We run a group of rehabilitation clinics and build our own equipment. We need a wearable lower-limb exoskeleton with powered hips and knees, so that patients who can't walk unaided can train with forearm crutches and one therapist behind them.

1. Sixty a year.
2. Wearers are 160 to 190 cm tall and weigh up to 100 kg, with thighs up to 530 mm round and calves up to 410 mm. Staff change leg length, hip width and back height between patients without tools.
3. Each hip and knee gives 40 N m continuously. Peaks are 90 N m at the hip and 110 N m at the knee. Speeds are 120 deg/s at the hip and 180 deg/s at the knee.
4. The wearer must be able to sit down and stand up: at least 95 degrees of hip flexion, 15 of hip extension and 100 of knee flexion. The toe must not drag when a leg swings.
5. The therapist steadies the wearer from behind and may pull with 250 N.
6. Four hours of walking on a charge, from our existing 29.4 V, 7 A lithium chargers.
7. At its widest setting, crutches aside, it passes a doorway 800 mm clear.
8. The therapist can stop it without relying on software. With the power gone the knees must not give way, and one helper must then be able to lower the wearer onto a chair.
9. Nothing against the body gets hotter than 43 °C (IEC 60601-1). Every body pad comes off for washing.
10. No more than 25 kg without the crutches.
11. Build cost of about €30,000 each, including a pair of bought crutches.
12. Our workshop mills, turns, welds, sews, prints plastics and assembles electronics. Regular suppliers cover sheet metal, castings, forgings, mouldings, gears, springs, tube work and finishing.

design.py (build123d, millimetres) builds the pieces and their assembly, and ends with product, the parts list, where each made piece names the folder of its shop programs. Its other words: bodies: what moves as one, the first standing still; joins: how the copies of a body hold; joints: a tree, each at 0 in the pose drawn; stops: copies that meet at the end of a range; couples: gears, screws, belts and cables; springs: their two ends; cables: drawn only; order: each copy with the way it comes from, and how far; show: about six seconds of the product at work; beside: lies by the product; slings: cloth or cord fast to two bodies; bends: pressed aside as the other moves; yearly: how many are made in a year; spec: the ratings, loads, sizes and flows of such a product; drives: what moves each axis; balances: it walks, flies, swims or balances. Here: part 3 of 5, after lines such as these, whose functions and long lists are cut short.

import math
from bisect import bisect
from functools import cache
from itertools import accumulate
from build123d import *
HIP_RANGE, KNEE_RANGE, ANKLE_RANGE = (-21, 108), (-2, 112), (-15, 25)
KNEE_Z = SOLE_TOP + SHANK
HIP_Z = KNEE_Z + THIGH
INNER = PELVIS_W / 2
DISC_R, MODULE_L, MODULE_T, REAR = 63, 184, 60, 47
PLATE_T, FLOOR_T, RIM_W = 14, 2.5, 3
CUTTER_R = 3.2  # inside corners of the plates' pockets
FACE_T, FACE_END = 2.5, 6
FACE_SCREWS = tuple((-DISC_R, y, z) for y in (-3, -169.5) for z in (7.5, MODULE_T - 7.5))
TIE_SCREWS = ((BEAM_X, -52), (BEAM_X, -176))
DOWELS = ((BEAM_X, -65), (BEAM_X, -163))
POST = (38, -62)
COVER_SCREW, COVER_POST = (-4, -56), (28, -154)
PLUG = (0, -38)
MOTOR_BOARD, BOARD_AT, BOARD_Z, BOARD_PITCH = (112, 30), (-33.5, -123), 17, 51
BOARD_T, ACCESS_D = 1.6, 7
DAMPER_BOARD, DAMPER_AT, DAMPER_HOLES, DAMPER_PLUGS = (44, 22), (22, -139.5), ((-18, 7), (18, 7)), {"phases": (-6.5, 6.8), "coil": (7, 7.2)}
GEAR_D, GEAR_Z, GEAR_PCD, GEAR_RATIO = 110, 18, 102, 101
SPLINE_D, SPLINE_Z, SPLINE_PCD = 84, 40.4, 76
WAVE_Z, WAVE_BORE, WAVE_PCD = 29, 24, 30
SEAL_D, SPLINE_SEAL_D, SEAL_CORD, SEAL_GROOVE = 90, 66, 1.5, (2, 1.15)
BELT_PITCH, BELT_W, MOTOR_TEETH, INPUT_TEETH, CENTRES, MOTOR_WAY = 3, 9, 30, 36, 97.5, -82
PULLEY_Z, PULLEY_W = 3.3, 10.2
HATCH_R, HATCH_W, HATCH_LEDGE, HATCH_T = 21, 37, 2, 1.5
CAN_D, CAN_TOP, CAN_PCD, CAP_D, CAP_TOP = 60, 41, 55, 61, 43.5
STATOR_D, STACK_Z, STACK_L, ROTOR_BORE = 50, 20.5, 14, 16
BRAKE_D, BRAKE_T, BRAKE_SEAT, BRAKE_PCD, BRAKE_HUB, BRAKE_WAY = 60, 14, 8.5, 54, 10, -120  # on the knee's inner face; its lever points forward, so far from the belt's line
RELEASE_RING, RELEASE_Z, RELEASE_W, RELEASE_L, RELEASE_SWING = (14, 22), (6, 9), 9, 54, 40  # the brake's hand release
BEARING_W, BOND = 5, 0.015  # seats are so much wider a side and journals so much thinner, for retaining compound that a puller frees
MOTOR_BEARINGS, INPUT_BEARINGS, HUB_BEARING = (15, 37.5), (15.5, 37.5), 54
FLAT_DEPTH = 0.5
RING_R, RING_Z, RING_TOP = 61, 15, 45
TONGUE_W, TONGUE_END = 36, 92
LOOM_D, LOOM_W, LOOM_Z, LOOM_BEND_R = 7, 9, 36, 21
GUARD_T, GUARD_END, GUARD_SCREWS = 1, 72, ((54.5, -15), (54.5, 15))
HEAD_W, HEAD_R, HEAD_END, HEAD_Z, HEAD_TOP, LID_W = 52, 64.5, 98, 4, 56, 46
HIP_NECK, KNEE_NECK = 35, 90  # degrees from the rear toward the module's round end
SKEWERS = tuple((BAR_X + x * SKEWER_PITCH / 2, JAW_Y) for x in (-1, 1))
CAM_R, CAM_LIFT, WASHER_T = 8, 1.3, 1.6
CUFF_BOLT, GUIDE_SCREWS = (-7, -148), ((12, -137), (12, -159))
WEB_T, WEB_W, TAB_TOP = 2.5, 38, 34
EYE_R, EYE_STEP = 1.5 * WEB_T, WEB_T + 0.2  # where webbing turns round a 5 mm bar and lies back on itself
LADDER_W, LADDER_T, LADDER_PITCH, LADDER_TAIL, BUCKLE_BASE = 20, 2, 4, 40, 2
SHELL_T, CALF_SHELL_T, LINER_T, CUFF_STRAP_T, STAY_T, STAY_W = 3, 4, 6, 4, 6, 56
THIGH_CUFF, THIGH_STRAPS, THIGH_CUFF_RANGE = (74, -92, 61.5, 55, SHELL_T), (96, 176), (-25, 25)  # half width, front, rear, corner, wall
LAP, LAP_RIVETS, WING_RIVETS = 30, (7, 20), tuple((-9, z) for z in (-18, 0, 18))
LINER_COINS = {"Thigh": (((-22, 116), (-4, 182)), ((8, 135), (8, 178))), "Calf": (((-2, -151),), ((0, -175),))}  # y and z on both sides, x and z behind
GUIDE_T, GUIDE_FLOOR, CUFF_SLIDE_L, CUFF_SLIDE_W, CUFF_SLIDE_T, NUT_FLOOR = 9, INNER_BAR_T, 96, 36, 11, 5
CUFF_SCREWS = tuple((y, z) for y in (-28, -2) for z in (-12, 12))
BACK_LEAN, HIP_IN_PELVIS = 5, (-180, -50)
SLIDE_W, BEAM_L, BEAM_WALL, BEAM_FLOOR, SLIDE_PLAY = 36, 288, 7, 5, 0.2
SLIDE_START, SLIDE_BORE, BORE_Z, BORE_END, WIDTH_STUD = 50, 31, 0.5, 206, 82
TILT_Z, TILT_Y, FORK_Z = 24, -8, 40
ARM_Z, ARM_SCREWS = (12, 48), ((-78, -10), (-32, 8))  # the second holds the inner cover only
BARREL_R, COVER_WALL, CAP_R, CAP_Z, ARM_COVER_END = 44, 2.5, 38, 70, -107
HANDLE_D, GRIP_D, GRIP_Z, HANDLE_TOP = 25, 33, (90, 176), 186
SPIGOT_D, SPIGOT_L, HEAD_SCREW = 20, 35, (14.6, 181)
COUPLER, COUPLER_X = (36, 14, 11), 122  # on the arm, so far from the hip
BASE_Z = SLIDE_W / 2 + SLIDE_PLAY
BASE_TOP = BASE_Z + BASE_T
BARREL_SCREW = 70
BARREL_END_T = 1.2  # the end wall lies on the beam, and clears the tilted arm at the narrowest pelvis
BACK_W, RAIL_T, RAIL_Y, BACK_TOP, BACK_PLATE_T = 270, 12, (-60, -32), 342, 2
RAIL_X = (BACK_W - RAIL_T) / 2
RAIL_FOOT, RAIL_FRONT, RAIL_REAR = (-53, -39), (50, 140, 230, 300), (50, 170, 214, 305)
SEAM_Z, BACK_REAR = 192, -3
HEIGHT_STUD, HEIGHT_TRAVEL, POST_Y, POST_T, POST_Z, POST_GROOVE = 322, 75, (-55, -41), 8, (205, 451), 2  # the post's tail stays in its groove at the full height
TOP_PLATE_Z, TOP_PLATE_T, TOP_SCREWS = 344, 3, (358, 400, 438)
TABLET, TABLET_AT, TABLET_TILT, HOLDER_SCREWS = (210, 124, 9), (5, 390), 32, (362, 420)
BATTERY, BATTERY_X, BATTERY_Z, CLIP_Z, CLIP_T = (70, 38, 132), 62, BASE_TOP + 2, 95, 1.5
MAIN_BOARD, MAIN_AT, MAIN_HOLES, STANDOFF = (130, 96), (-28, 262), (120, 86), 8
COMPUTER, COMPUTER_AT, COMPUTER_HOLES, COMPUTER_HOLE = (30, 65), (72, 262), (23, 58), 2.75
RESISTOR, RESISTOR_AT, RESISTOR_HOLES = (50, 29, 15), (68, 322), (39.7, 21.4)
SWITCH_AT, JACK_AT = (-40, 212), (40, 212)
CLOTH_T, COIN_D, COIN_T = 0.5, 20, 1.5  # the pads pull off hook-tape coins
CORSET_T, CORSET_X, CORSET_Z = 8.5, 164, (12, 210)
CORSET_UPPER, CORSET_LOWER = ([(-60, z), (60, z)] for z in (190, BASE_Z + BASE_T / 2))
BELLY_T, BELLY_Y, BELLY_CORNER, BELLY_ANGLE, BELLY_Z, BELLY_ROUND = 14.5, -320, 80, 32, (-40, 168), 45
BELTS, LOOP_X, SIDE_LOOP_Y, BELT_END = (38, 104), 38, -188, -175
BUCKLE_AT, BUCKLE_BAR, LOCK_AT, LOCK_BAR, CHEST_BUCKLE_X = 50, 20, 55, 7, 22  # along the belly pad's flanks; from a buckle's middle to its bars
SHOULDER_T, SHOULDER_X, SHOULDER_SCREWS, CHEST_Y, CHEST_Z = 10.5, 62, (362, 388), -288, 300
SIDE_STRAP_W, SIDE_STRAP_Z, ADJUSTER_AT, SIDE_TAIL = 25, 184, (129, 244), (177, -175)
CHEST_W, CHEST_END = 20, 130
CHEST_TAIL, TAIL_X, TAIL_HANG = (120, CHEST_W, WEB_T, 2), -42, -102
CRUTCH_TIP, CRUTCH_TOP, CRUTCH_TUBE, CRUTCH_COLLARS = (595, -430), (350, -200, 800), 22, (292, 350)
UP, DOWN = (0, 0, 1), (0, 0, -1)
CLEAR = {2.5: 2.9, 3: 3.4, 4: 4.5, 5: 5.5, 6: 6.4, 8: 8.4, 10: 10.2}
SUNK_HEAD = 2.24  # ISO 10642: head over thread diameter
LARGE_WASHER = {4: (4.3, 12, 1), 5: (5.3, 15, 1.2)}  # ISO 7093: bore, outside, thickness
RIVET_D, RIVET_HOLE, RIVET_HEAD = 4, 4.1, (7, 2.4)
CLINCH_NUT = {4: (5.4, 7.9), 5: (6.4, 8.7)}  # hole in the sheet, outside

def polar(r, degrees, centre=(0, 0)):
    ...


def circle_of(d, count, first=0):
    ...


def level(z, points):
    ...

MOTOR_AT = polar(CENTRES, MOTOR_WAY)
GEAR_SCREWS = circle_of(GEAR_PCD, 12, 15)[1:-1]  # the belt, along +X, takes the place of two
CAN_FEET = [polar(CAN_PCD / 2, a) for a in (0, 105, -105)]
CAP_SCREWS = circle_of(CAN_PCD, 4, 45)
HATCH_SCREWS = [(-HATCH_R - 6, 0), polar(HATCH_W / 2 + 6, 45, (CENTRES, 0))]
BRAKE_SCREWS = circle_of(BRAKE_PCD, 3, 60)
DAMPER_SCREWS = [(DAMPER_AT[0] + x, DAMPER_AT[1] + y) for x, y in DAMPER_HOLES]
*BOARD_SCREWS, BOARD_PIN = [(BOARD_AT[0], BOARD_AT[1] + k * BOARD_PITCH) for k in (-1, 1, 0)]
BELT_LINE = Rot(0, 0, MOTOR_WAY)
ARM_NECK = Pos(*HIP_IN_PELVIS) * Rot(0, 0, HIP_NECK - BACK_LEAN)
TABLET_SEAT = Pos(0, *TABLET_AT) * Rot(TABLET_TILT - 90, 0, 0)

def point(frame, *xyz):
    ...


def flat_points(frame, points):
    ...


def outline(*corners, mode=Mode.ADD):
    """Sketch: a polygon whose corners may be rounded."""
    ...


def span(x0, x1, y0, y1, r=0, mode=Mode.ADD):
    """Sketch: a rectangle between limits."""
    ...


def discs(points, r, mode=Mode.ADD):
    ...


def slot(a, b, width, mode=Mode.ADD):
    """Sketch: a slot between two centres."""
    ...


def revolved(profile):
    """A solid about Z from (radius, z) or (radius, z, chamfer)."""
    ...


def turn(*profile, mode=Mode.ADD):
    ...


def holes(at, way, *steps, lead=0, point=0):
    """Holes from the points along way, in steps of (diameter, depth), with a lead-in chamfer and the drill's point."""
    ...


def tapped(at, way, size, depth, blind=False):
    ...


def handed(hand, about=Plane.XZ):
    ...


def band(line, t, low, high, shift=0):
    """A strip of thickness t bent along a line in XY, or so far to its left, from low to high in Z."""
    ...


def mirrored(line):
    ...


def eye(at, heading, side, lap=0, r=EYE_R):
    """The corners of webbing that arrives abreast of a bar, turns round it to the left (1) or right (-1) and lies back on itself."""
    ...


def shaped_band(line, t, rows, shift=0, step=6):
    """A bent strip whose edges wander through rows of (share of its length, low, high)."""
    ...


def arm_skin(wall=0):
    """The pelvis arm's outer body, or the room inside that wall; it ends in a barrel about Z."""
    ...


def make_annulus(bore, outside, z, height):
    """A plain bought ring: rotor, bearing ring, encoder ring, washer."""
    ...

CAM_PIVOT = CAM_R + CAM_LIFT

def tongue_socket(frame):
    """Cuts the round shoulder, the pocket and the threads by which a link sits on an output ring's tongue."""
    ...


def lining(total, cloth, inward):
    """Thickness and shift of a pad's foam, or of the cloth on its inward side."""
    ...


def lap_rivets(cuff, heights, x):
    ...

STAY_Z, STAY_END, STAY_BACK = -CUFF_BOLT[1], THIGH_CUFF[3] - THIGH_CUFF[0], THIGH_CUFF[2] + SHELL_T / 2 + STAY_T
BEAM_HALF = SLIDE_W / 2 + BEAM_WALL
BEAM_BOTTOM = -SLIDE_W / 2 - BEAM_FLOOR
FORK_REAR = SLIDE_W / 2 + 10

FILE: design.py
@cache
def make_pelvis_arm(hand):
    """From the hip's tongue up to a fork that the tilt bolt draws shut on the slide."""
    neck = lambda along, across: point(ARM_NECK, along, across)[:2]
    with BuildPart() as arm:
        with BuildSketch(Plane.XY.offset(HEAD_Z)):
            outline(neck(55, HEAD_W / 2), neck(55, -HEAD_W / 2), (*neck(HEAD_END, -HEAD_W / 2), 12), (FORK_REAR, -20), (FORK_REAR, 20), (*neck(HEAD_END, HEAD_W / 2), 12))
        extrude(amount=HEAD_TOP - HEAD_Z)
        for z, amount, end in ((ARM_Z[0], -MODULE_T, FORK_REAR + 5), (ARM_Z[1], MODULE_T, -30), (FORK_Z + 12, MODULE_T, FORK_REAR + 5)):
            with BuildSketch(Plane.XY.offset(z)):
                outline(neck(HEAD_END, 40), neck(HEAD_END, -40), (end, -40), (end, 40))
            extrude(amount=amount, mode=Mode.SUBTRACT)
        tongue_socket(ARM_NECK)
        with BuildSketch():
            Rectangle(SLIDE_W, 60)
        extrude(amount=FORK_Z, mode=Mode.SUBTRACT)
        with BuildSketch():
            span(-70, -42, -16, 15, 7)
        extrude(amount=LOOM_Z - 4, mode=Mode.SUBTRACT)
        with BuildSketch(Plane.XY.offset(LOOM_Z)):  # the loom's way
            slot(neck(TONGUE_END - 4, 0), neck(HEAD_END + 60, 0), LOOM_W + 1)
            slot(neck(COUPLER_X - COUPLER[0] / 2, 0), neck(HEAD_END + 60, 0), COUPLER[1] + 1)
        extrude(amount=MODULE_T, mode=Mode.SUBTRACT)
        holes([(FORK_REAR, TILT_Y, TILT_Z)], (-1, 0, 0), (CLEAR[10], FORK_REAR))
        tapped([(-SLIDE_W / 2, TILT_Y, TILT_Z)], (-1, 0, 0), 10, 26)
        tapped([(0, 0, FORK_Z)], UP, 6, 12)
        tapped(level(ARM_Z[1], ARM_SCREWS[:1]), DOWN, 3, 8, blind=True)
        tapped(level(ARM_Z[0], ARM_SCREWS), UP, 3, 8, blind=True)
        handed(hand)
    return arm.part


@cache
def make_arm_cover(outer, hand):
    """One half of the arm's shell, parted at the handle."""
    way, seat, screws = (1, ARM_Z[1], ARM_SCREWS[:1]) if outer else (-1, ARM_Z[0], ARM_SCREWS)
    with BuildPart() as cover:
        add(arm_skin())
        add(arm_skin(COVER_WALL), mode=Mode.SUBTRACT)
        split(bisect_by=Plane.XY.offset(TILT_Z + 0.1 * way), keep=Keep.TOP if outer else Keep.BOTTOM)
        split(bisect_by=Plane(point(ARM_NECK, HEAD_END + 0.4), z_dir=(*polar(1, HIP_NECK - BACK_LEAN), 0)))
        split(bisect_by=Plane.YZ.offset(ARM_COVER_END))  # no feather edge
        for screw, height in zip(screws, (12 if outer else 11, 20.5)):
            with BuildSketch(Plane.XY.offset(seat)):
                discs([screw], 5.5)
            extrude(amount=way * height)
        holes(level(seat + way * 28, screws), (0, 0, -way), (6.4, 20), (CLEAR[3], 28))
        holes([(0, 20, TILT_Z)], (0, 1, 0), (HANDLE_D + 11, 50))
        if outer:
            turn((CAP_R - 5, CAP_Z - 9), (CAP_R + 3, CAP_Z - 9), (CAP_R + 3, CAP_Z + 4, 1.5), (CAP_R - 5, CAP_Z + 4))
            holes([(0, 0, CAP_Z + 8)], DOWN, (2 * CAP_R + 0.6, 8.1), (2 * CAP_R - 8, 22))
        else:
            with BuildSketch():
                span(-22, 22, -23, 30, 5)
            extrude(amount=20, both=True, mode=Mode.SUBTRACT)
        holes([(FORK_REAR, TILT_Y, TILT_Z)], (1, 0, 0), (17, 40))  # for the tilt bolt
        handed(hand)
    return cover.part


@cache
def make_end_cap():
    """A dished cap with a finger bar; its stud screws into the arm and holds the outer shell."""
    top, foot = CAP_Z + 3, FORK_Z + 13
    with BuildPart() as cap:
        turn((0, foot), (8, foot), (CAP_R - 9, CAP_Z - 11), (CAP_R - 4.5, CAP_Z - 7), (CAP_R - 4.5, CAP_Z), (CAP_R, CAP_Z), (CAP_R, top, 1), (CAP_R - 7, top), (CAP_R - 11, CAP_Z - 7), (0, CAP_Z - 7))
        with BuildSketch(Plane.XY.offset(CAP_Z - 7)):
            RectangleRounded(14, 2 * CAP_R - 12, 4)
        extrude(amount=10)
        with BuildSketch(Plane.XY.offset(top)):
            slot((0, -20), (0, 20), 5)
        extrude(amount=-1.6, mode=Mode.SUBTRACT)
        holes([(0, 0, foot)], UP, (6.1, 14))
    return cap.part


@cache
def make_barrel_cover(side):
    """Slips over one half of the beam from its end."""
    with BuildSketch(Plane.YZ) as room:
        span(-BARREL_R, BACK_REAR + 0.5, BASE_Z - 0.5, BARREL_R)
    with BuildPart() as cover:
        with BuildSketch(Plane.YZ.offset(0.2)):
            Circle(BARREL_R)
            Circle(BARREL_R - 2, mode=Mode.SUBTRACT)
            span(BEAM_HALF, BARREL_R - 1, -5, 5)
            for way in (1, -1):
                outline(*((way * y, z) for y, z in ((19, BEAM_BOTTOM - 0.2), (19, -38), (25.5, -34), (21, -34), (21, BEAM_BOTTOM - 0.2))))
        extrude(amount=BEAM_L / 2)
        extrude(room.sketch, amount=BEAM_L / 2 + 0.2, mode=Mode.SUBTRACT)
        with BuildSketch(Plane.YZ.offset(BEAM_L / 2 + 0.2)):
            Circle(BARREL_R)
            span(-SLIDE_W / 2 - 0.5, SLIDE_W / 2 + 0.5, -SLIDE_W / 2 - 0.5, SLIDE_W / 2 + 3, mode=Mode.SUBTRACT)
        extrude(amount=BARREL_END_T)
        with BuildSketch(Plane.XY.offset(BEAM_BOTTOM)):
            slot((WIDTH_STUD - 58, 0), (WIDTH_STUD, 0), 26)
        extrude(amount=-BARREL_R, mode=Mode.SUBTRACT)
        holes([(BARREL_SCREW, BARREL_R, 0)], (0, -1, 0), (8, BARREL_R - BEAM_HALF - 6), (CLEAR[4], BARREL_R))
        handed(side, Plane.YZ)
    return cover.part


@cache
def make_handle_post():
    """Its spigot drops into the slide, where the tilt bolt pins it with the lead's hole inboard."""
    foot, r, spigot = SLIDE_W / 2, HANDLE_D / 2, SPIGOT_D / 2 - 0.015
    with BuildPart() as post:
        turn((0, foot - SPIGOT_L), (spigot, foot - SPIGOT_L, 1), (spigot, foot), (r, foot, 0.3), (r, HANDLE_TOP, 0.6), (10, HANDLE_TOP), (10, foot + 12), (0, foot + 12))
        holes([(-r, 0, foot + 20)], (1, 0, 0), (9, 6))
        holes([(0, -r, TILT_Y)], (0, 1, 0), (CLEAR[10], HANDLE_D))
        for s in (1, -1):
            tapped([(s * r, 0, HEAD_SCREW[1])], (-s, 0, 0), 3, 4)
    return post.part


@cache
def make_handle_foot():
    with BuildPart() as foot:
        turn((HANDLE_D / 2 + 0.1, 56), (23, 56), (23, 59), (GRIP_D / 2, GRIP_Z[0]), (HANDLE_D / 2 + 0.1, GRIP_Z[0]))
    return foot.part


@cache
def make_grip():
    with BuildPart() as grip:
        turn((HANDLE_D / 2, GRIP_Z[0]), (GRIP_D / 2 - 1, GRIP_Z[0]), (GRIP_D / 2, GRIP_Z[0] + 25), (GRIP_D / 2, GRIP_Z[1] - 25), (GRIP_D / 2 - 1, GRIP_Z[1]), (HANDLE_D / 2, GRIP_Z[1]))
    return grip.part


BUTTON_Z = HANDLE_TOP + 8


@cache
def make_handle_head():
    """Carries a 16 mm button behind a slanted guard; two screws hold it on the post."""
    with BuildPart() as head:
        turn((HANDLE_D / 2 + 0.1, GRIP_Z[1]), (GRIP_D / 2, GRIP_Z[1]), (GRIP_D / 2 + 1, BUTTON_Z), (GRIP_D / 2 + 1, BUTTON_Z + 25), (14.5, BUTTON_Z + 25), (14.5, BUTTON_Z), (8.1, BUTTON_Z), (8.1, BUTTON_Z - 3), (11, BUTTON_Z - 3), (11, HANDLE_TOP), (HANDLE_D / 2 + 0.1, HANDLE_TOP))
        split(bisect_by=Plane((0, 0, BUTTON_Z + 10), z_dir=(0, *polar(1, -62))))
        for s in (1, -1):
            holes([(s * (HEAD_SCREW[0] + 4), 0, HEAD_SCREW[1])], (-s, 0, 0), (6.4, 4), (CLEAR[3], 8))
    return head.part


@cache
def make_button(d, height):
    with BuildPart() as button:
        turn((0, -26), (7, -26), (7, -12), (8, -12), (8, 0), (10, 0), (10, 2.5), (6, 2.5), (6, height - 6), (d / 2, height - 6), (d / 2, height, 2), (0, height))
    return button.part


# ================================================================ Back unit
POST_X = BACK_W / 2 - RAIL_T + POST_GROOVE - POST_T / 2
POST_MID = sum(POST_Y) / 2
BACK_FRONT = RAIL_Y[0] - BACK_PLATE_T
MAIN_POSTS = [(MAIN_AT[0] + x * MAIN_HOLES[0] / 2, MAIN_AT[1] + z * MAIN_HOLES[1] / 2) for x in (1, 0, -1) for z in (1, -1)]
COMPUTER_POSTS = [(COMPUTER_AT[0] + x * COMPUTER_HOLES[0] / 2, COMPUTER_AT[1] + z * COMPUTER_HOLES[1] / 2) for x in (1, -1) for z in (1, -1)]
RESISTOR_POSTS = [(RESISTOR_AT[0] + s * RESISTOR_HOLES[0] / 2, RESISTOR_AT[1] - s * RESISTOR_HOLES[1] / 2) for s in (1, -1)]
CLIP_EYE = BATTERY[0] / 2 + 13
CLIP_SCREWS = [(s * BATTERY_X + x, CLIP_Z) for s in (1, -1) for x in (CLIP_EYE, -CLIP_EYE)]
HOLDER_X = TABLET[0] / 2 - 2


@cache
def make_back_rail(side):
    """x = 0 is its middle."""
    with BuildPart() as rail:
        with BuildSketch(Plane.XY.offset(BASE_TOP)):
            span(-RAIL_T / 2, RAIL_T / 2, *RAIL_Y)
        extrude(amount=BACK_TOP - BASE_TOP)
        with BuildSketch(Plane.YZ.offset(RAIL_T / 2)):  # flutes
            for z0, z1 in ((75, 155), (225, 290)):
                slot((sum(RAIL_Y) / 2, z0), (sum(RAIL_Y) / 2, z1), 9)
        extrude(amount=-5, mode=Mode.SUBTRACT)
        with BuildSketch(Plane.YZ.offset(-RAIL_T / 2)):  # guide of the post
            span(POST_Y[0] - 0.1, POST_Y[1] + 0.1, POST_Z[0] - 2, BACK_TOP + 10, CUTTER_R)
        extrude(amount=POST_GROOVE, mode=Mode.SUBTRACT)
        holes([(RAIL_T / 2, POST_MID, HEIGHT_STUD)], (-1, 0, 0), (CLEAR[6], RAIL_T))
        tapped([(RAIL_T / 2, POST_MID, SIDE_STRAP_Z)], (-1, 0, 0), 5, RAIL_T)
        tapped([(0, y, BASE_TOP) for y in RAIL_FOOT], UP, 5, 14, blind=True)
        tapped([(0, RAIL_Y[0], z) for z in RAIL_FRONT], (0, 1, 0), 4, 7.5, blind=True)
        tapped([(0, RAIL_Y[1], z) for z in RAIL_REAR], (0, -1, 0), 3, 7, blind=True)
        handed(side, Plane.YZ)
    return rail.part

@cache
def make_back_plate():
    """Flat: X across, Y up the back, Z toward the wearer."""
    with BuildPart() as plate:
        with BuildSketch():
            span(-BACK_W / 2, BACK_W / 2, BASE_Z - 2, BACK_TOP, 3)
        extrude(amount=BACK_PLATE_T)
        holes([(s * RAIL_X, z, 0) for s in (1, -1) for z in RAIL_FRONT] + level(0, CORSET_LOWER), UP, (CLEAR[4], BACK_PLATE_T))
        holes(level(0, MAIN_POSTS + COMPUTER_POSTS + RESISTOR_POSTS + CLIP_SCREWS), UP, (4.2, BACK_PLATE_T))
        holes(level(0, CORSET_UPPER), UP, (CLINCH_NUT[4][0], BACK_PLATE_T))
    return plate.part


@cache
def make_back_cover(upper):
    """The lower one, with vented flanks, shuts the batteries in; the upper one slopes toward the tablet."""
    z0, z1 = (SEAM_Z + 0.2, BACK_TOP) if upper else (BASE_TOP + 0.2, SEAM_Z - 0.2)
    half, screws = BACK_W / 2, [z for z in RAIL_REAR if z0 < z < z1]

    def skin(wall):
        rear = BACK_REAR - wall
        return [(half - wall, RAIL_Y[1]), (half - 3 - wall, rear, 10 - wall), (wall + 3 - half, rear, 10 - wall), (wall - half, RAIL_Y[1])]

    with BuildPart() as cover:
        for wall, mode in ((0, Mode.ADD), (2, Mode.SUBTRACT)):
            with BuildSketch(Plane.XY.offset(z0 - wall)):
                outline(*skin(wall))
            extrude(amount=z1 - z0 + (0 if upper else 2 * wall), mode=mode)
        if upper:
            with BuildSketch(Plane.YZ):  # the slope's wall
                outline((BACK_REAR, 250), (BACK_REAR, z1), (BACK_REAR - 14, z1), (BACK_REAR - 2, 250))
            extrude(amount=half - 4, both=True)
            with BuildSketch(Plane.YZ):
                outline((BACK_REAR, 250), (BACK_REAR + 1, 250), (BACK_REAR + 1, z1), (BACK_REAR - 12, z1))
            extrude(amount=half, both=True, mode=Mode.SUBTRACT)
            with BuildSketch(Plane.XY.offset(z1 - 2)):
                span(POST_T / 2 + 0.5 - POST_X, POST_X - POST_T / 2 - 0.5, RAIL_Y[0] + 0.3, RAIL_Y[1])
            extrude(amount=2)
            with BuildSketch(Plane.XZ.offset(-BACK_REAR)):
                with Locations(SWITCH_AT):
                    Rectangle(19.2, 12.9)
                discs([JACK_AT], 4.1)
            extrude(amount=2, mode=Mode.SUBTRACT)
        else:
            with BuildSketch(Plane.XY.offset(z0)):
                outline(*skin(0))
                span(-110, 110, RAIL_Y[1], BACK_REAR - 2, mode=Mode.SUBTRACT)
            extrude(amount=2)
            with BuildSketch(Plane.XY.offset(BATTERY_Z + BATTERY[2] + 0.1)):  # holds the batteries down
                for s in (1, -1):
                    span(s * (BATTERY_X - 25), s * (BATTERY_X + 25), RAIL_Y[1], BACK_REAR - 1)
            extrude(amount=3)
            with BuildSketch(Plane.YZ):  # vents
                for z in range(62, 155, 7):
                    span(RAIL_Y[1] + 4, BACK_REAR - 11, z, z + 3)
            extrude(amount=half, both=True, mode=Mode.SUBTRACT)
        for z in screws:  # bosses
            with BuildSketch(Plane.XY.offset(z)):
                for s in (1, -1):
                    outline((s * (RAIL_X - 6), RAIL_Y[1]), (s * (half - 1), RAIL_Y[1]), (s * (half - 3), RAIL_Y[1] + 15), (s * (RAIL_X - 6), RAIL_Y[1] + 15))
            extrude(amount=5.5, both=True, dir=UP)
        with BuildSketch(Plane.XZ.offset(-RAIL_Y[1] - 15)):
            for s in (1, -1):
                for z in screws:
                    slot((s * RAIL_X, z), (s * half, z), 6.2)
        extrude(amount=-20, mode=Mode.SUBTRACT)
        holes([(s * RAIL_X, BACK_REAR, z) for s in (1, -1) for z in screws], (0, -1, 0), (CLEAR[3], 40))
    return cover.part


@cache
def make_back_post():
    """Slides in the groove of a rail's inner face and carries the top plate; its slot is the back height's travel. x = 0 is its middle."""
    with BuildPart() as post:
        with BuildSketch(Plane.YZ):
            outline((POST_Y[0], POST_Z[0], 3), (POST_Y[1], POST_Z[0], 3), (POST_Y[1], POST_Z[1], 10), (POST_Y[0], POST_Z[1]))
            slot((POST_MID, HEIGHT_STUD - HEIGHT_TRAVEL), (POST_MID, HEIGHT_STUD), 6.1, Mode.SUBTRACT)
        extrude(amount=POST_T / 2, both=True)
        tapped([(0, POST_Y[0], z) for z in TOP_SCREWS], (0, 1, 0), 4, 8.2, blind=True)
    return post.part


@cache
def make_top_plate():
    half = POST_X + POST_T / 2
    with BuildPart() as plate:
        with BuildSketch():
            outline((-half, TOP_PLATE_Z, 3), (half, TOP_PLATE_Z, 3), (half, POST_Z[1], 8), (-half, POST_Z[1], 8))
            span(-34, 34, TOP_PLATE_Z + 20, POST_Z[1] - 25, 12, Mode.SUBTRACT)
        extrude(amount=TOP_PLATE_T)
        holes([(s * x, z, 0) for s in (1, -1) for x, rows in ((POST_X, TOP_SCREWS), (HOLDER_X, HOLDER_SCREWS)) for z in rows], UP, (CLEAR[4], TOP_PLATE_T))
        holes([(s * SHOULDER_X, z, 0) for s in (1, -1) for z in SHOULDER_SCREWS], UP, (CLINCH_NUT[5][0], TOP_PLATE_T))
    return plate.part


@cache
def make_tablet_holder():
    """A tray on two cheeks; the tablet slides in from the top behind its lips."""
    (w, h, t), tray = TABLET, Plane(TABLET_SEAT)
    under = lambda along: point(TABLET_SEAT, 0, along, -t / 2 - 1)[1:]
    with BuildPart() as holder:
        with BuildSketch(tray.offset(-t / 2 - 2.5)):
            span(-w / 2 - 3, w / 2 + 3, -h / 2, h / 2 + 3, 3)
        extrude(amount=t + 4.8)
        for lip, depth in ((-0.3, t + 0.3), (4, t + 3)):
            with BuildSketch(tray.offset(-t / 2)):
                span(lip - w / 2, w / 2 - lip, -h, h / 2 - max(lip, 0))
            extrude(amount=depth, mode=Mode.SUBTRACT)
        with BuildSketch(tray):
            span(-70, 70, -40, 40, 15)
        extrude(amount=-t, mode=Mode.SUBTRACT)
        for s in (1, -1):
            with BuildSketch(Plane.YZ.offset(s * HOLDER_X)):
                outline((POST_Y[0], TOP_PLATE_Z + 2), (POST_Y[0], under(2 - h / 2)[1]), under(2 - h / 2), under(h / 2 - 12))
            extrude(amount=5, both=True)
        holes([(s * HOLDER_X, POST_Y[0], z) for s in (1, -1) for z in HOLDER_SCREWS], (0, 1, 0), (5, 9))
    return holder.part


@cache
def make_tablet():
    with BuildPart() as tablet:
        with BuildSketch():
            RectangleRounded(*TABLET[:2], 8)
        extrude(amount=TABLET[2] / 2, both=True)
        with BuildSketch(Plane.XY.offset(TABLET[2] / 2)):
            Rectangle(172, 108)
        extrude(amount=-0.3, mode=Mode.SUBTRACT)
    return tablet.part


@cache
def make_battery():
    with BuildPart() as pack:
        with BuildSketch():
            RectangleRounded(*BATTERY[:2], 5)
        extrude(amount=BATTERY[2])
    return pack.part


CLIP_FOOT = STANDOFF - BACK_PLATE_T
CLIP_RIGHT = [(CLIP_EYE + 6, CLIP_FOOT + CLIP_T / 2), (BATTERY[0] / 2 + 0.3 + CLIP_T / 2, CLIP_FOOT + CLIP_T / 2, 1.5 * CLIP_T), (BATTERY[0] / 2 + 0.3 + CLIP_T / 2, BATTERY[1] + CLIP_T / 2, 1.5 * CLIP_T)]
CLIP_LINE = CLIP_RIGHT + [(-p[0], *p[1:]) for p in CLIP_RIGHT[::-1]]


@cache
def make_battery_clip():
    with BuildPart() as clip:
        band(CLIP_LINE, CLIP_T, -15, 15)
        holes([(s * CLIP_EYE, CLIP_FOOT, 0) for s in (1, -1)], (0, 1, 0), (CLEAR[3], CLIP_T))
    return clip.part


@cache
def make_main_board():
    with BuildPart() as board:
        with BuildSketch():
            RectangleRounded(*MAIN_BOARD, 3)
            discs([(x - MAIN_AT[0], z - MAIN_AT[1]) for x, z in MAIN_POSTS], 1.6, Mode.SUBTRACT)
        extrude(amount=BOARD_T)
    return board.part


@cache
def make_computer():
    with BuildPart() as module:
        with BuildSketch():
            RectangleRounded(*COMPUTER, 3)
            discs([(x - COMPUTER_AT[0], z - COMPUTER_AT[1]) for x, z in COMPUTER_POSTS], COMPUTER_HOLE / 2, Mode.SUBTRACT)
        extrude(amount=BOARD_T)
        with BuildSketch(Plane.XY.offset(BOARD_T)):
            Rectangle(22, 44)
        extrude(amount=4)
    return module.part


@cache
def make_resistor():
    """Aluminium-clad, with a lug at two corners and a terminal at each end."""
    length, width, height = RESISTOR
    with BuildPart() as resistor:
        with BuildSketch():
            Rectangle(length, height)
            for s in (1, -1):
                span(s * (length / 2 - 10), s * length / 2, 0, s * width / 2, 2)
            discs([(s * RESISTOR_HOLES[0] / 2, s * RESISTOR_HOLES[1] / 2) for s in (1, -1)], 1.6, Mode.SUBTRACT)
        extrude(amount=2)
        with BuildSketch(Plane.YZ):
            span(-height / 2, height / 2, 2, height)
        extrude(amount=length / 2, both=True)
        with BuildSketch(Plane.YZ):
            discs([(0, height / 2)], 1.2)
        extrude(amount=length / 2 + 9, both=True)
    return resistor.part


@cache
def make_rocker_switch():
    with BuildPart() as switch:
        for w, h, z, height in ((21, 15, 0, 2), (19, 12.7, -11, 11), (7.8, 4.8, -17.1, 6.1), (16.6, 10, 2, 2)):
            with BuildSketch(Plane.XY.offset(z)):
                Rectangle(w, h)
            extrude(amount=height)
        with BuildSketch(Plane.XZ):  # the barbs behind the panel
            outline((-10.1, -2.1), (10.1, -2.1), (9.5, -8), (-9.5, -8))
        extrude(amount=2.5, both=True)
    return switch.part


@cache
def make_jack():
    with BuildPart() as jack:
        turn((0, -13), (3.25, -13), (3.25, -8), (4, -8), (4, 0), (5, 0), (5, 2), (2.8, 2), (2.8, -7), (0, -7))
    return jack.part


# ================================================================ Harness
def belly_spot(along, out=0):
    """On the belly pad's left flank, so far from its corner and outside its middle."""
    return polar(out, BELLY_ANGLE - 90, polar(along, BELLY_ANGLE, (BELLY_CORNER, BELLY_Y)))


def flank_at(x, out):
    """Where a line so far outside the belly pad's middle reaches x."""
    return belly_spot((x - belly_spot(0, out)[0]) / math.cos(math.radians(BELLY_ANGLE)), out)


def both_sides(half):
    return half + mirrored(half[::-1])


WING, BELT_OUT, BELT_X = -(BELLY_T + CORSET_T) / 2, (BELLY_T + WEB_T) / 2, CORSET_X + (CORSET_T + WEB_T) / 2
CORSET_LINE = both_sides([belly_spot(36, WING), (*flank_at(CORSET_X, WING), 55), (CORSET_X, BACK_FRONT - CORSET_T / 2, 85)])
BELLY_LINE = both_sides([belly_spot(72), (*belly_spot(0), 90)])
BELT_CORNER = (BELLY_CORNER + BELT_OUT * math.tan(math.radians(BELLY_ANGLE / 2)), BELLY_Y - BELT_OUT, 90 + BELT_OUT)


def front_belt_half(bar):
    return [BELT_CORNER, *eye(belly_spot(bar, BELT_OUT), BELLY_ANGLE, -1, 16)]


def side_belt_line(bar, tail):
    """From the corset's left side round a bar on the belly pad's flank and back along itself."""
    back = BELT_X + EYE_STEP
    return [(BELT_X, BELT_END), (*flank_at(BELT_X, BELT_OUT), 30), *eye(belly_spot(bar, BELT_OUT), BELLY_ANGLE + 180, 1), (*flank_at(back, BELT_OUT + EYE_STEP), 30 + EYE_STEP), (back, tail)]


# A waist belt is three lengths: the front one between ladder lock and buckle, a tab that is sewn round the buckle's plug, and a strap that is drawn through the lock.
BELT_LINES = {"front": mirrored(front_belt_half(LOCK_AT - LOCK_BAR)[::-1]) + front_belt_half(BUCKLE_AT - BUCKLE_BAR),
              "tab": side_belt_line(BUCKLE_AT + BUCKLE_BAR, -240), "strap": mirrored(side_belt_line(LOCK_AT + LOCK_BAR, -206))}
SHOULDER_Y = POST_Y[0] - TOP_PLATE_T - SHOULDER_T / 2
SHOULDER_LINE = [(SHOULDER_Y, 348), (SHOULDER_Y, 446, 42), (-218, 446, 95), (CHEST_Y, 345, 80), (CHEST_Y, 228)]
STRAP_FRONT = CHEST_Y - (SHOULDER_T + WEB_T) / 2
SIDE_BAR = ADJUSTER_AT[0] + LOCK_BAR
SIDE_LINE = [(SIDE_BAR + 4, STRAP_FRONT), (BELT_X + 4, STRAP_FRONT, 26), (BELT_X + 4, -112, 70), (BACK_W / 2 + WEB_T / 2, -72, 16), (BACK_W / 2 + WEB_T / 2, POST_MID + 12)]
SIDE_EYE = [*eye((SIDE_BAR, STRAP_FRONT), 180, 1), (SIDE_TAIL[0], STRAP_FRONT - EYE_STEP, 27), SIDE_TAIL]
CHEST_LINES = {"strap": [(-CHEST_END, STRAP_FRONT), *eye((CHEST_BUCKLE_X - BUCKLE_BAR, STRAP_FRONT), 0, -1, CHEST_BUCKLE_X - BUCKLE_BAR - TAIL_X)],
               "tab": [(CHEST_END, STRAP_FRONT), *eye((CHEST_BUCKLE_X + BUCKLE_BAR, STRAP_FRONT), 180, 1, 20)]}


def layer(total, part, outward):
    """Thickness and shift of a padded piece's woven "skin", of the "foam" inside it or of the "cloth" on that."""
    if part == "skin":
        return WEB_T, outward * (total - WEB_T) / 2
    t, shift = lining(total - WEB_T, part == "cloth", -outward)
    return t, shift - outward * WEB_T / 2


@cache
def make_corset(part):
    t, shift = layer(CORSET_T, part, -1)
    with BuildPart() as corset:
        band(CORSET_LINE, t, *CORSET_Z, shift)
        if part != "cloth":
            holes([(x, BACK_FRONT, z) for x, z in CORSET_UPPER + CORSET_LOWER], (0, -1, 0), (CLEAR[4] if part == "skin" else LARGE_WASHER[4][1] + 1, CORSET_T))
    return corset.part


@cache
def make_belly_pad(part):
    t, shift = layer(BELLY_T, part, 1)
    with BuildPart() as pad:
        band(BELLY_LINE, t, *BELLY_Z, shift)
        fillet([e for e in pad.edges() if abs(e.length - t) < 0.01], BELLY_ROUND)
    return pad.part


@cache
def make_waist_belt(part):
    with BuildPart() as belt:
        band(BELT_LINES[part], WEB_T, -WEB_W / 2, WEB_W / 2)
    return belt.part


@cache
def make_chest_strap(part):
    with BuildPart() as strap:
        band(CHEST_LINES[part], WEB_T, -CHEST_W / 2, CHEST_W / 2)
    return strap.part


@cache
def make_flat(length, width, t, r):
    """A flat pad or strap."""
    with BuildPart() as flat:
        with BuildSketch():
            RectangleRounded(length, width, r)
        extrude(amount=t)
    return flat.part


@cache
def make_cushion(pad, cloth):
    """A flat pad's foam or its cloth."""
    length, width, t, r = pad
    return make_flat(length, width, CLOTH_T if cloth else t - CLOTH_T, r)


@cache
def make_coin():
    with BuildPart() as coin:
        with BuildSketch():
            Circle(COIN_D / 2)
        extrude(amount=COIN_T)
    return coin.part


@cache
def make_shoulder_strap(side, part):
    """X to the rear, Y up, Z across: from the top plate over the shoulder, sweeping outward on the chest."""
    rows = [(u, x - w / 2, x + w / 2) for u, x, w in ((0, SHOULDER_X, 50), (0.2, SHOULDER_X, 52), (0.45, 76, 52), (0.65, 96, 48), (0.82, 116, 44), (0.95, 134, 38), (1, 138, 32))]
    t, shift = layer(SHOULDER_T, part, -1)
    with BuildPart() as strap:
        shaped_band(SHOULDER_LINE, t, rows, shift, step=5)
        holes([(SHOULDER_Y + SHOULDER_T, z, SHOULDER_X) for z in SHOULDER_SCREWS], (-1, 0, 0), (CLEAR[5] if part == "skin" else LARGE_WASHER[5][1] + 1, 2 * SHOULDER_T))
        handed(side, Plane.XY)
    return strap.part


@cache
def make_side_strap(side):
    """Drawn through the adjuster on the shoulder strap's end, it runs under the arm to the back rail; its tail lets it out by 100."""
    rows = [(u, z - SIDE_STRAP_W / 2, z + SIDE_STRAP_W / 2) for u, z in ((0, ADJUSTER_AT[1]), (0.06, ADJUSTER_AT[1]), (0.47, 200), (0.8, SIDE_STRAP_Z), (1, SIDE_STRAP_Z))]
    with BuildPart() as strap:
        shaped_band(SIDE_LINE, WEB_T, rows)
        band([SIDE_LINE[0], *SIDE_EYE], WEB_T, *rows[0][1:])
        holes([(BACK_W / 2 - 1, POST_MID, SIDE_STRAP_Z)], (1, 0, 0), (CLEAR[5], 2 * WEB_T))
        handed(side, Plane.YZ)
    return strap.part


def web_bar(x, web):
    """A buckle's bar across X, with room under it for the webbing."""
    with BuildSketch(Plane.XZ) as bar:
        discs([(x, EYE_R + WEB_T / 2)], EYE_R - WEB_T / 2)
    extrude(bar.sketch, amount=web / 2 + 1, both=True)


@cache
def make_clip_buckle(web, plug):
    """The socket or the plug of a side-release buckle for webbing of that width; it lies on z = 0, along X."""
    half, end, mouth = web / 2, BUCKLE_BAR + 4, 9
    with BuildPart() as buckle:
        with BuildSketch():
            span(*((mouth + 0.1, end) if plug else (-end, mouth)), -half - 4, half + 4, 2)
            discs([(-3, s * (half + 11)) for s in (1, -1)], 12, Mode.SUBTRACT)
            for s in (1, -1):
                span(s * (BUCKLE_BAR - 5.3), s * 2 * end, -half - 0.3, half + 0.3, mode=Mode.SUBTRACT)
        extrude(amount=10)
        web_bar(BUCKLE_BAR if plug else -BUCKLE_BAR, web)
        if plug:
            with BuildSketch(Plane.XY.offset(1.6)):
                span(-8, mouth + 1, -2.5, 2.5)
                for s in (1, -1):
                    outline(*((x, s * (half + y)) for x, y in ((mouth + 1, -2), (-9, -2), (-9, 0), (-4, 3), (4, 3), (4, 0.5), (mouth + 1, 0.5))))
            extrude(amount=6.8)
        else:
            with BuildSketch(Plane.XY.offset(1.5)):
                span(-11, mouth, -half - 1.5, half + 1.5)
            extrude(amount=7, mode=Mode.SUBTRACT)
    return buckle.part


@cache
def make_ladder_lock(web, sewn=False):
    """The strap from +X turns round the middle bar and is nipped under the lip; the other end has a bar, or a flange to sew through."""
    half, lip = web / 2, LOCK_BAR + 15
    with BuildPart() as lock:
        with BuildSketch():
            for s in (1, -1):
                span(-LOCK_BAR - 5, lip + 3, s * (half + 0.3), s * (half + 4), 1.5)
        extrude(amount=8)
        with BuildSketch(Plane.XY.offset(EYE_STEP + WEB_T)):
            span(lip - 2, lip + 1.5, -half - 1, half + 1)
        extrude(amount=8 - EYE_STEP - WEB_T)
        web_bar(LOCK_BAR, web)
        if sewn:
            with BuildSketch():
                span(-LOCK_BAR - 3, 0, -half - 1, half + 1)
            extrude(amount=2)
        else:
            web_bar(-LOCK_BAR, web)
    return lock.part


# ================================================================ Crutches: Z up the tube from the tip, the grip toward -Y
CRUTCH_L = round(math.dist((*CRUTCH_TIP, 8), CRUTCH_TOP))
GRIP_SEAT = Pos(0, 0, CRUTCH_L + 68) * Rot(92, 0, 0)


@cache
def make_crutch_tube():
    r = CRUTCH_TUBE / 2
    with BuildPart() as tube:
        turn((8, 10), (9.3, 10), (9.3, 290), (r, 290), (r, CRUTCH_L + 40), (r - 1.2, CRUTCH_L + 40), (r - 1.2, 293), (8, 293))
    return tube.part


@cache
def make_crutch_tip():
    with BuildPart() as tip:
        turn((0, 0), (20, 0, 2), (20, 14, 3), (15, 22), (13, 48, 2), (9.3, 48), (9.3, 10), (0, 10))
    return tip.part


@cache
def make_crutch_head():
    """Socket, grip, forearm stem and open cuff in one moulding."""
    stem = Pos(0, 0, CRUTCH_L + 75) * Rot(-20, 0, 0)
    with BuildPart() as head:
        turn((0, CRUTCH_L + 40), (CRUTCH_TUBE / 2, CRUTCH_L + 40), (CRUTCH_TUBE / 2, CRUTCH_L), (14.5, CRUTCH_L, 1), (16, CRUTCH_L + 92, 5), (0, CRUTCH_L + 92))
        add(revolved([(0, 0), (13, 0), (13, 25), (15.5, 60), (15, 105), (17.5, 118), (17.5, 122), (0, 122)]).moved(GRIP_SEAT))
        for z, y, w, t in ((0, 0, 26, 26), (80, 4, 26, 15), (150, 8, 32, 10), (190, 10, 46, 7)):
            with BuildSketch(Plane(stem).offset(z)):
                with Locations((0, y)):
                    Ellipse(w / 2, t / 2)
        loft()
        with BuildSketch(Plane(stem).offset(165)) as ring:
            discs([(0, -32)], 46)
            discs([(0, -32)], 42, Mode.SUBTRACT)
        with BuildSketch(Plane(stem * Plane.YZ.location)) as wings:
            outline((20, 165), (20, 235), (-66, 235, 20), (-66, 192, 20), (-8, 188, 18))
        add(extrude(ring.sketch, amount=75, mode=Mode.PRIVATE) & extrude(wings.sketch, amount=50, both=True, mode=Mode.PRIVATE))
    return head.part


# ================================================================ Standard fasteners
# All are set with medium thread lock, except those through ABS, which it would crack, and those that are set for each wearer:
# the tilt bolt, the ankle's limit screw and the eversion's screws. These have a nylon patch or a lock nut.
HEX_KEY = {2.5: 2, 3: 2.5, 4: 3, 5: 4, 6: 5, 10: 8}
CAP_HEAD = {2.5: 4.5, 3: 5.5, 4: 7, 5: 8.5, 6: 10, 10: 16}
BUTTON_HEAD = {2.5: 4.7, 3: 5.7, 4: 7.6, 5: 9.5, 6: 10.5}
STANDARD = {"Cap screw": "ISO4762", "Button screw": "ISO7380", "Sunk screw": "ISO10642", "Set screw": "ISO4026", "Stud": "ROD", "Rivet": "RIVET"}


def hex_socket(z, flats, depth):
    with BuildSketch(Plane.XY.offset(z)) as socket:
        RegularPolygon(flats / 2, 6, major_radius=False)
    extrude(socket.sketch, amount=-depth, mode=Mode.SUBTRACT)


@cache
def make_screw(kind, size, length):
    r = size / 2
    head = {"Cap screw": lambda: [(r, 0), (CAP_HEAD[size] / 2, 0), (CAP_HEAD[size] / 2, size, size / 10)],
            "Button screw": lambda: [(r, 0), (BUTTON_HEAD[size] / 2, 0), (BUTTON_HEAD[size] / 2, 0.08 * size), (0.85 * size, 0.22 * size), (0.4 * size, 0.55 * size)],
            "Sunk screw": lambda: [(r, r - SUNK_HEAD * r), (SUNK_HEAD * r, 0)]}.get(kind, lambda: [(r, 0)])()
    with BuildPart() as screw:
        turn((0, -length), (r, -length, size / 9), *head, (0, head[-1][1]))
        if kind != "Stud":
            hex_socket(head[-1][1], {"Cap screw": HEX_KEY[size], "Set screw": r}.get(kind, 0.62 * size), 0.45 * size)
    return screw.part


@cache
def make_nut(size, flats, height):
    with BuildPart() as nut:
        with BuildSketch():
            RegularPolygon(flats / 2, 6, major_radius=False)
            Circle(size / 2, mode=Mode.SUBTRACT)
        extrude(amount=height)
    return nut.part


@cache
def make_rivet(grip):
    (d, h), r = RIVET_HEAD, RIVET_D / 2
    with BuildPart() as rivet:
        turn((0, h), (0.3 * d, 0.75 * h), (d / 2, 0), (r, 0), (r, -grip), (d / 2, -grip), (0.3 * d, -grip - 0.75 * h), (0, -grip - h))
    return rivet.part


@cache
def make_large_washer(size):
    bore, outside, t = LARGE_WASHER[size]
    return make_annulus(bore, outside, 0, t)


@cache
def make_clinch_nut(size):
    shank, outside = CLINCH_NUT[size]
    with BuildPart() as nut:
        turn((size / 2, -0.9), (shank / 2, -0.9), (shank / 2, 0), (outside / 2, 0), (outside / 2, 2), (size / 2, 2))
    return nut.part


@cache
def make_dowel(d, length):
    with BuildPart() as pin:
        turn((0, 0), (d / 2, 0, d / 10), (d / 2, length, d / 10), (0, length))
    return pin.part


# ================================================================ Assembly
PELVIS = Location((0, 0, HIP_Z), (BACK_LEAN, 0, 0)) * Pos(0, -HIP_IN_PELVIS[0], -HIP_IN_PELVIS[1])
HERE, FLIP, FORWARD, REARWARD = Location(), Rot(180, 0, 0), Rot(90, 0, 0), Rot(-90, 0, 0)
FRONT, BACK = (0, -1, 0), (0, 1, 0)
SIDES, HANDS = {1: "left", -1: "right"}, {1: "A", -1: "B"}
PLACES, BODIES = {}, {"back": []}
JOINS, JOINTS, STOPS, COUPLES, DRIVES, SPRINGS, SLINGS, CABLES = ([] for _ in range(8))


def side_frame(side, x, z):
    """X to the rear, Z outward; Y is up on the left and down on the right."""
    return Plane(origin=(side * x, 0, z), x_dir=BACK, z_dir=(side, 0, 0)).location


def other_side(side):
    """Turns a strip that is drawn for the left side, and even about z = 0, over to the right."""
    return Rot(0, 90 - 90 * side, 0)


def spot(frame, *xyz):
    return [round(v, 4) for v in point(frame, *xyz)]


def heading(frame, way):
    return [round(v, 6) for v in Vector(point(frame, *way)) - frame.position]


class Bench:
    """A group of pieces that is put together aside, step by step, in a frame of its own."""

    def __init__(self, name, frame, body):
        self.name, self.frame, self.body, self.steps = name, frame, body, []

    def copy(self, piece, at=HERE, body=None):
        PLACES.setdefault(piece, []).append(self.frame * at)
        name = f"{piece}-{len(PLACES[piece])}"
        BODIES.setdefault(body or self.body, []).append(name)
        return name

    def step(self, copies, way=UP, travel=90):
        if isinstance(way, str):
            how = {"in_place": way}
        elif isinstance(way[0], tuple):
            how = {"path": [heading(self.frame, move) for move in way]}
        else:
            how = {"from": heading(self.frame, way), "travel": travel}
        self.steps.append({"put": list(copies), **(how if self.steps else {})})
        return copies

    def put(self, piece, at=HERE, way=UP, travel=90, body=None, **joins):
        (name,) = self.step([self.copy(piece, at, body)], way, travel)
        for kind, others in joins.items():
            JOINS.extend([name, other, kind] for other in ([others] if isinstance(others, str) else others))
        return name

    def screws(self, kind, size, length, points, way, body=None):
        """way: where their heads point."""
        return self.step([self.copy(f"{kind} M{size}x{length}", Plane(p, z_dir=way).location, body) for p in points], way, length + 12)

    def strap_screws(self, size, length, points, way, body=None):
        """Button screws on large washers; the points lie on the webbing."""
        self.step([self.copy(f"Large washer M{size}", Plane(p, z_dir=way).location, body) for p in points], way, 12)
        self.screws("Button screw", size, length, [Vector(p) + Vector(way) * LARGE_WASHER[size][2] for p in points], way, body)

    def rivets(self, grip, points, way, washers=False):
        """The points lie on the work's outer face; where that is cloth, a large washer lies under each head."""
        lift = LARGE_WASHER[4][2] * washers
        if washers:
            self.step([self.copy("Large washer M4", Plane(p, z_dir=way).location) for p in points], way, 12)
        self.step([self.copy(f"Rivet 4x{grip + lift:g}", Plane(Vector(p) + Vector(way) * lift, z_dir=way).location) for p in points], way, grip + 8)

    def pad(self, piece, at, way, travel, coins, cover_at=HERE):
        """Foam and the cover that is laminated to it, on hook-tape coins (point, way, the copy under it, how it is fixed there)."""
        hooks = [self.put("Hook coin", Plane(p, z_dir=out).location, out, 10, **{how: base}) for p, out, base, how in coins]
        sewn = Bench(f"{self.name} {piece.lower()}", self.frame, self.body)
        cover = sewn.put(f"{piece} cover", at * cover_at)
        sewn.put(piece, at, "threaded", glue=[cover, *hooks])
        self.take(sewn, way, travel)
        return cover

    def ratchet(self, ladder, at, buckle_at, way, strap):
        """A ratchet buckle with its ladder strap in it; the buckle is sewn to the strap."""
        names = self.step([self.copy(ladder, at), self.copy("Ratchet buckle", buckle_at)], way, 130)
        JOINS.append([names[1], strap, "sew"])
        return names[0]

    def cam_lever(self, name, stud, blade, at, body=None, work=None):
        """A quick-release lever on its washer: at lies on the work, with X along the blade. Gives stud, blade, washer and what opens it."""
        way, body, cam = heading(at, UP), body or self.body, at * Pos(0, 0, WASHER_T)
        washer = self.put("Washer M8" if "M8" in stud else "Washer M6", at, way, 20, work or body)
        names = self.step([self.copy(stud, at, body), self.copy(blade, cam, name)], way, 100)
        joint(name, "hinge", body, name, self.frame * cam, (0, 0, CAM_PIVOT), FRONT, (0, 90), holds_by=[names[1], washer])
        return *names, washer, {name: 90}

    def clinch(self, piece, sheet, places, way):
        JOINS.extend([name, sheet, "press"] for name in self.step([self.copy(piece, at) for at in places], way, 20))

    def bearing(self, size, z, way, seat, outer_body, inner_body):
        rings = self.step([self.copy(f"Bearing {size} outer ring", Pos(0, 0, z), outer_body), self.copy(f"Bearing {size} inner ring", Pos(0, 0, z), inner_body)], way, 40)
        JOINS.append([rings[0], seat, "glue"])
        return rings[1]

    def take(self, group, way=UP, travel=120):
        self.steps.append({"group": group.name, "steps": group.steps})
        self.step([f"@{group.name}"], way, travel)


def joint(name, kind, on, moves, frame, at, axis, limits=None, stops=(), **words):
    JOINTS.append({"name": name, "type": kind, "on": on, "moves": moves, "at": spot(frame, *at), "axis": heading(frame, axis), **({"range": list(limits)} if limits else {}), **words})
    STOPS.extend({"joint": name, "at": end, "between": pair} for end, pair in zip(limits or (), stops))


def cable(d, *legs):
    """Each leg is a body, a frame and the points that the cable passes there."""
    marks = [(body, Vector(point(frame, *p))) for body, frame, *points in legs for p in points]
    ways = [((marks[min(k + 1, len(marks) - 1)][1] - at).normalized() if k + 1 < len(marks) else Vector()) + ((at - marks[k - 1][1]).normalized() if k else Vector()) for k, (_, at) in enumerate(marks)]
    CABLES.append({"d": d, "finish": "black rubber", "through": [[body, [round(v, 2) for v in at], [round(v, 3) for v in way.normalized()]] for (body, at), way in zip(marks, ways)]})


def fit_pulley(bench, teeth, bore, body):
    pulley = bench.put(f"Pulley {teeth}T", Pos(0, 0, PULLEY_Z), DOWN, 30, body)
    bench.screws("Set screw", 3, 6, [(bore / 2 - FLAT_DEPTH + 6, 0, PULLEY_Z + PULLEY_W / 2)], (1, 0, 0), body)
    return pulley


def build_motor(name, frame, housing):
    rotor = f"{name} rotor"
    motor, spindle, lid = Bench(f"{name} motor", frame, housing), Bench(rotor, frame, rotor), Bench(f"{name} motor cap", frame, housing)
    can = motor.put("Motor can")
    low = motor.bearing(688, MOTOR_BEARINGS[0], UP, can, housing, rotor)
    stator = motor.put("Motor stator", glue=can)
    shaft = spindle.put("Rotor shaft")
    magnets = spindle.put("Motor rotor", glue=shaft)
    spindle.put("Motor encoder ring", glue=shaft)
    motor.take(spindle)
    cap = lid.put("Motor cap")
    high = lid.bearing(688, MOTOR_BEARINGS[1], DOWN, cap, housing, rotor)
    lid.put("Motor encoder head", way=DOWN, glue=cap)
    motor.take(lid)
    JOINS.extend([ring, shaft, "glue"] for ring in (low, high))
    motor.screws("Cap screw", 2.5, 8, level(CAP_TOP, CAP_SCREWS), UP)
    return motor, [stator, magnets], fit_pulley(motor, MOTOR_TEETH, 8, rotor)


def fit_brake(module, name, belt_line, hand, fast):
    """On the reducer's input shaft. Its lead is laid in the inner plate's pocket before the reducer goes on."""
    seat, release = belt_line * Rot(0, 0, hand * BRAKE_WAY) * FLIP, f"{name} brake release"
    brake, _, lever = module.step([module.copy("Brake", seat), module.copy("Brake disc", belt_line * FLIP, fast), module.copy("Brake lever", seat, release)], DOWN, 30)
    module.screws("Cap screw", 3, 20, level(-BRAKE_SEAT, flat_points(belt_line, BRAKE_SCREWS)), DOWN)
    joint(release, "hinge", module.body, release, module.frame * seat, (0, 0, RELEASE_Z[0]), UP, (0, RELEASE_SWING), [[lever, brake]] * 2, holds_by=[lever, brake])


def damper_seat(hand):
    return Pos(DAMPER_AT[0], hand * DAMPER_AT[1], BOARD_Z) * Rot(0, 0, 90 - 90 * hand)

def build_module(name, frame, hand, hip, housing, output):
    """A drive between its side plates. housing and output are the bodies that it joins."""
    own = lambda z, points: [(x, hand * y, z) for x, y in points]
    belt_line, neck = Rot(0, 0, hand * MOTOR_WAY), Rot(0, 0, hand * (HIP_NECK if hip else KNEE_NECK))
    motor_seat, fast, kind = Pos(own(0, [MOTOR_AT])[0]) * belt_line, f"{name} input", "Hip" if hip else "Knee"
    module = Bench(f"{name} module", frame, housing)
    gear, lid, ring, face = Bench(f"{name} reducer", frame * belt_line, housing), Bench(f"{name} lid", frame * belt_line, housing), Bench(f"{name} ring", frame * neck, output), Bench(f"{name} face", frame, housing)

    flexspline, spline, wave = gear.step([gear.copy("Flexspline"), gear.copy("Circular spline", belt_line.inverse() * neck, output), gear.copy("Wave generator", body=fast)])
    shaft = gear.put(f"{kind} input shaft", way=DOWN, body=fast)
    gear.screws("Cap screw", 3, 8, level(WAVE_Z - 3, circle_of(WAVE_PCD, 4)), DOWN, fast)
    gear.put("O-ring", Pos(0, 0, GEAR_Z + SEAL_GROOVE[1] / 2), DOWN)
    gear.put("Spline O-ring", Pos(0, 0, SPLINE_Z - SEAL_GROOVE[1] / 2), body=output)
    low = lid.bearing(6800, INPUT_BEARINGS[0], UP, lid.put("Reducer lid"), housing, fast)
    gear.take(lid, DOWN)
    big = fit_pulley(gear, INPUT_TEETH, 10, fast)
    cup = ring.put("Output ring")
    high = ring.bearing(6800, INPUT_BEARINGS[1], DOWN, cup, output, fast)
    ring.put("Joint encoder ring", glue=cup)
    ring.put("Blue band", glue=cup)

    module.put(f"{kind} inner plate {HANDS[hand]}")
    module.take(gear)
    module.screws("Cap screw", 4, 20, level(6, flat_points(belt_line, GEAR_SCREWS)), DOWN)
    module.take(ring)
    JOINS.extend([inner, shaft, "glue"] for inner in (low, high))
    module.screws("Sunk screw", 4, 12, level(RING_TOP, flat_points(neck, circle_of(SPLINE_PCD, 12, 15))), UP, output)
    motor, halves, small = build_motor(name, frame * motor_seat, housing)
    module.take(motor)
    belt = module.put("Toothed belt", belt_line, "threaded")
    module.screws("Cap screw", 3, 14, level(6, flat_points(motor_seat, CAN_FEET)), DOWN)
    module.put(f"{kind} belt cover", belt_line * (HERE if hand > 0 else Pos(0, 0, HATCH_T) * FLIP), DOWN, 20)
    module.screws("Button screw", 3, 6, own(0, flat_points(BELT_LINE, HATCH_SCREWS[not hip:])), DOWN)
    if hip:  # once the leg's loom lies in the ring
        module.put("Loom guard", neck, body=output)
        module.screws("Button screw", 2.5, 6, level(RING_TOP, flat_points(neck, GUARD_SCREWS)), UP, output)
    else:
        fit_brake(module, name, belt_line, hand, fast)
    module.put("Damper board", damper_seat(hand))
    module.screws("Button screw", 3, 8, own(BOARD_Z + BOARD_T, DAMPER_SCREWS), UP)
    module.put("Motor board", Pos(own(BOARD_Z, [BOARD_AT])[0]) * Rot(0, 0, 90 * hand))
    module.screws("Button screw", 3, 8, own(BOARD_Z + BOARD_T, BOARD_SCREWS), UP)
    module.put("Cover post", Pos(own(PLATE_T, [COVER_POST])[0]))
    for at in own(7, DOWELS):
        module.put("Dowel 5x45", Pos(at))
    module.put("Front beam", HERE if hand > 0 else Pos(0, 0, MODULE_T) * FLIP)
    module.put("Spacer M4", Pos(own(PLATE_T, [POST])[0]))
    module.put("Spacer M6", Pos(own(PLATE_T, [SKEWERS[1] if hip else CUFF_BOLT])[0]))
    outer = face.put(f"{kind} plate {HANDS[hand]}")
    face.put("Joint encoder head", way=DOWN, glue=outer)
    face.put("Service plug", Pos(own(MODULE_T, [PLUG])[0]), snap=outer)
    module.take(face)
    module.screws("Cap screw", 4, 50, own(4.5, [*TIE_SCREWS, POST]), DOWN)
    module.bearing(6801, HUB_BEARING, UP, outer, housing, output)
    module.put("Hub cap", Pos(0, 0, HUB_BEARING + BEARING_W), body=output)
    module.screws("Cap screw", 5, 12, [(0, 0, HUB_BEARING + BEARING_W + 2)], UP, output)
    module.put("Front plate", Plane((-DISC_R, 0, MODULE_T / 2), x_dir=(0, hand, 0), z_dir=(-1, 0, 0)).location, (-1, 0, 0), 20)
    module.screws("Sunk screw", 3, 8, [(x - FACE_T, hand * y, z) for x, y, z in FACE_SCREWS], (-1, 0, 0))

    axis = (0, 0, -hand)  # flexion counts positive
    joint(name, "hinge", *((output, housing) if hip else (housing, output)), frame, (0, 0, RING_Z), axis, HIP_RANGE if hip else KNEE_RANGE)
    joint(fast, "hinge", housing, fast, frame, (0, 0, WAVE_Z), axis)
    joint(f"{name} rotor", "hinge", housing, f"{name} rotor", frame * motor_seat, (0, 0, STACK_Z), axis)
    COUPLES.append({"follows": fast, "drive": name, "ratio": -GEAR_RATIO if hip else GEAR_RATIO, "between": [wave, flexspline if hip else spline], "unit": True})
    COUPLES.append({"follows": f"{name} rotor", "drive": fast, "between": [small, big], "belt": belt})
    DRIVES.append({"joint": name, "by": halves, "rated": 40, "peak": 90 if hip else 110, "speed": 120 if hip else 180, "brake": not hip})
    return module, outer


def fit_cuff_straps(cuff, side, name, shape, heights, wing):
    """Each strap parts at its ratchet: the ladder is riveted to the cuff's outer side, the webbing with the buckle is sewn to the wing."""
    half, front, _, _, t = shape
    for z in heights:
        at = Pos(0, 0, z) * other_side(side)
        strap = cuff.put(f"{name} strap", at, FRONT, 150, sew=wing)
        cuff.ratchet(f"{name} ladder strap", at, at * Pos(0, front - CUFF_STRAP_T / 2) * FORWARD, FRONT, strap)
        cuff.rivets(t + LADDER_T, lap_rivets(shape, [z], side * (half + t / 2 + LADDER_T)), (side, 0, 0))


def fit_liner(cuff, side, name, shape, shell, wing):
    (half, _, rear, _, t), (beside, behind) = shape, LINER_COINS[name]
    coins = [((s * (half - t / 2), y, z), (-s, 0, 0), *((shell, "glue") if s == side else (wing, "sew"))) for s in SIDES for y, z in beside]
    cuff.pad(f"{name} liner", HERE, UP, 130, coins + [((side * x, rear - t / 2, z), FRONT, shell, "glue") for x, z in behind])


def build_thigh_cuff(side, knee, module_frame):
    """On the knee module's inner face; a cam lever on the outer face draws it tight."""
    name, hand = f"{SIDES[side]} thigh cuff", -side
    seat = Pos(CUFF_BOLT[0], hand * CUFF_BOLT[1]) * FLIP
    knee.put("Cuff guide", seat, DOWN)
    knee.screws("Sunk screw", 4, 16, [(x, hand * y, -GUIDE_FLOOR) for x, y in GUIDE_SCREWS], DOWN)
    cuff = Bench(name, Pos(side * (INNER - GUIDE_FLOOR - CUFF_SLIDE_T - STAY_T - SHELL_T / 2 - THIGH_CUFF[0]), 0, KNEE_Z), name)
    local, outward = cuff.frame.inverse() * module_frame * seat, (side, 0, 0)
    stay = cuff.put("Cuff stay", Pos(0, 0, STAY_Z) * other_side(side))
    shell = cuff.put(f"Thigh shell {SIDES[side]}", way=(-side, -1, 0), glue=stay)
    wing = cuff.put(f"Thigh wing {SIDES[side]}", way=BACK, travel=130)
    cuff.rivets(2 * SHELL_T + STAY_T, [(side * x, STAY_BACK + SHELL_T, STAY_Z + z) for x, z in WING_RIVETS], BACK, washers=True)
    fit_cuff_straps(cuff, side, "Thigh", THIGH_CUFF, THIGH_STRAPS, wing)
    runner = Bench(f"{name} slide", cuff.frame, name)
    slide = runner.put("Cuff slide", local * Pos(0, 0, GUIDE_FLOOR))
    runner.put("Square nut", local * Pos(0, 0, GUIDE_FLOOR + NUT_FLOOR), (-side, 0, 0), body=knee.body)
    cuff.take(runner, outward, 30)
    cuff.screws("Button screw", 5, 16, [(side * (THIGH_CUFF[0] + SHELL_T / 2), y, z + STAY_Z) for y, z in CUFF_SCREWS], (-side, 0, 0))
    fit_liner(cuff, side, "Thigh", THIGH_CUFF, shell, wing)
    knee.take(cuff, DOWN)
    stud, _, _, opened = knee.cam_lever(f"{name} lever", "Cuff lever M6x76", "Lever blade", Pos(CUFF_BOLT[0], hand * CUFF_BOLT[1], MODULE_T) * Rot(0, 0, -85 * side))
    joint(name, "slide", knee.body, name, module_frame * seat, (0, 0, GUIDE_FLOOR), (1, 0, 0), THIGH_CUFF_RANGE, [[slide, stud]] * 2, after=opened, holds_by=[stud, slide])
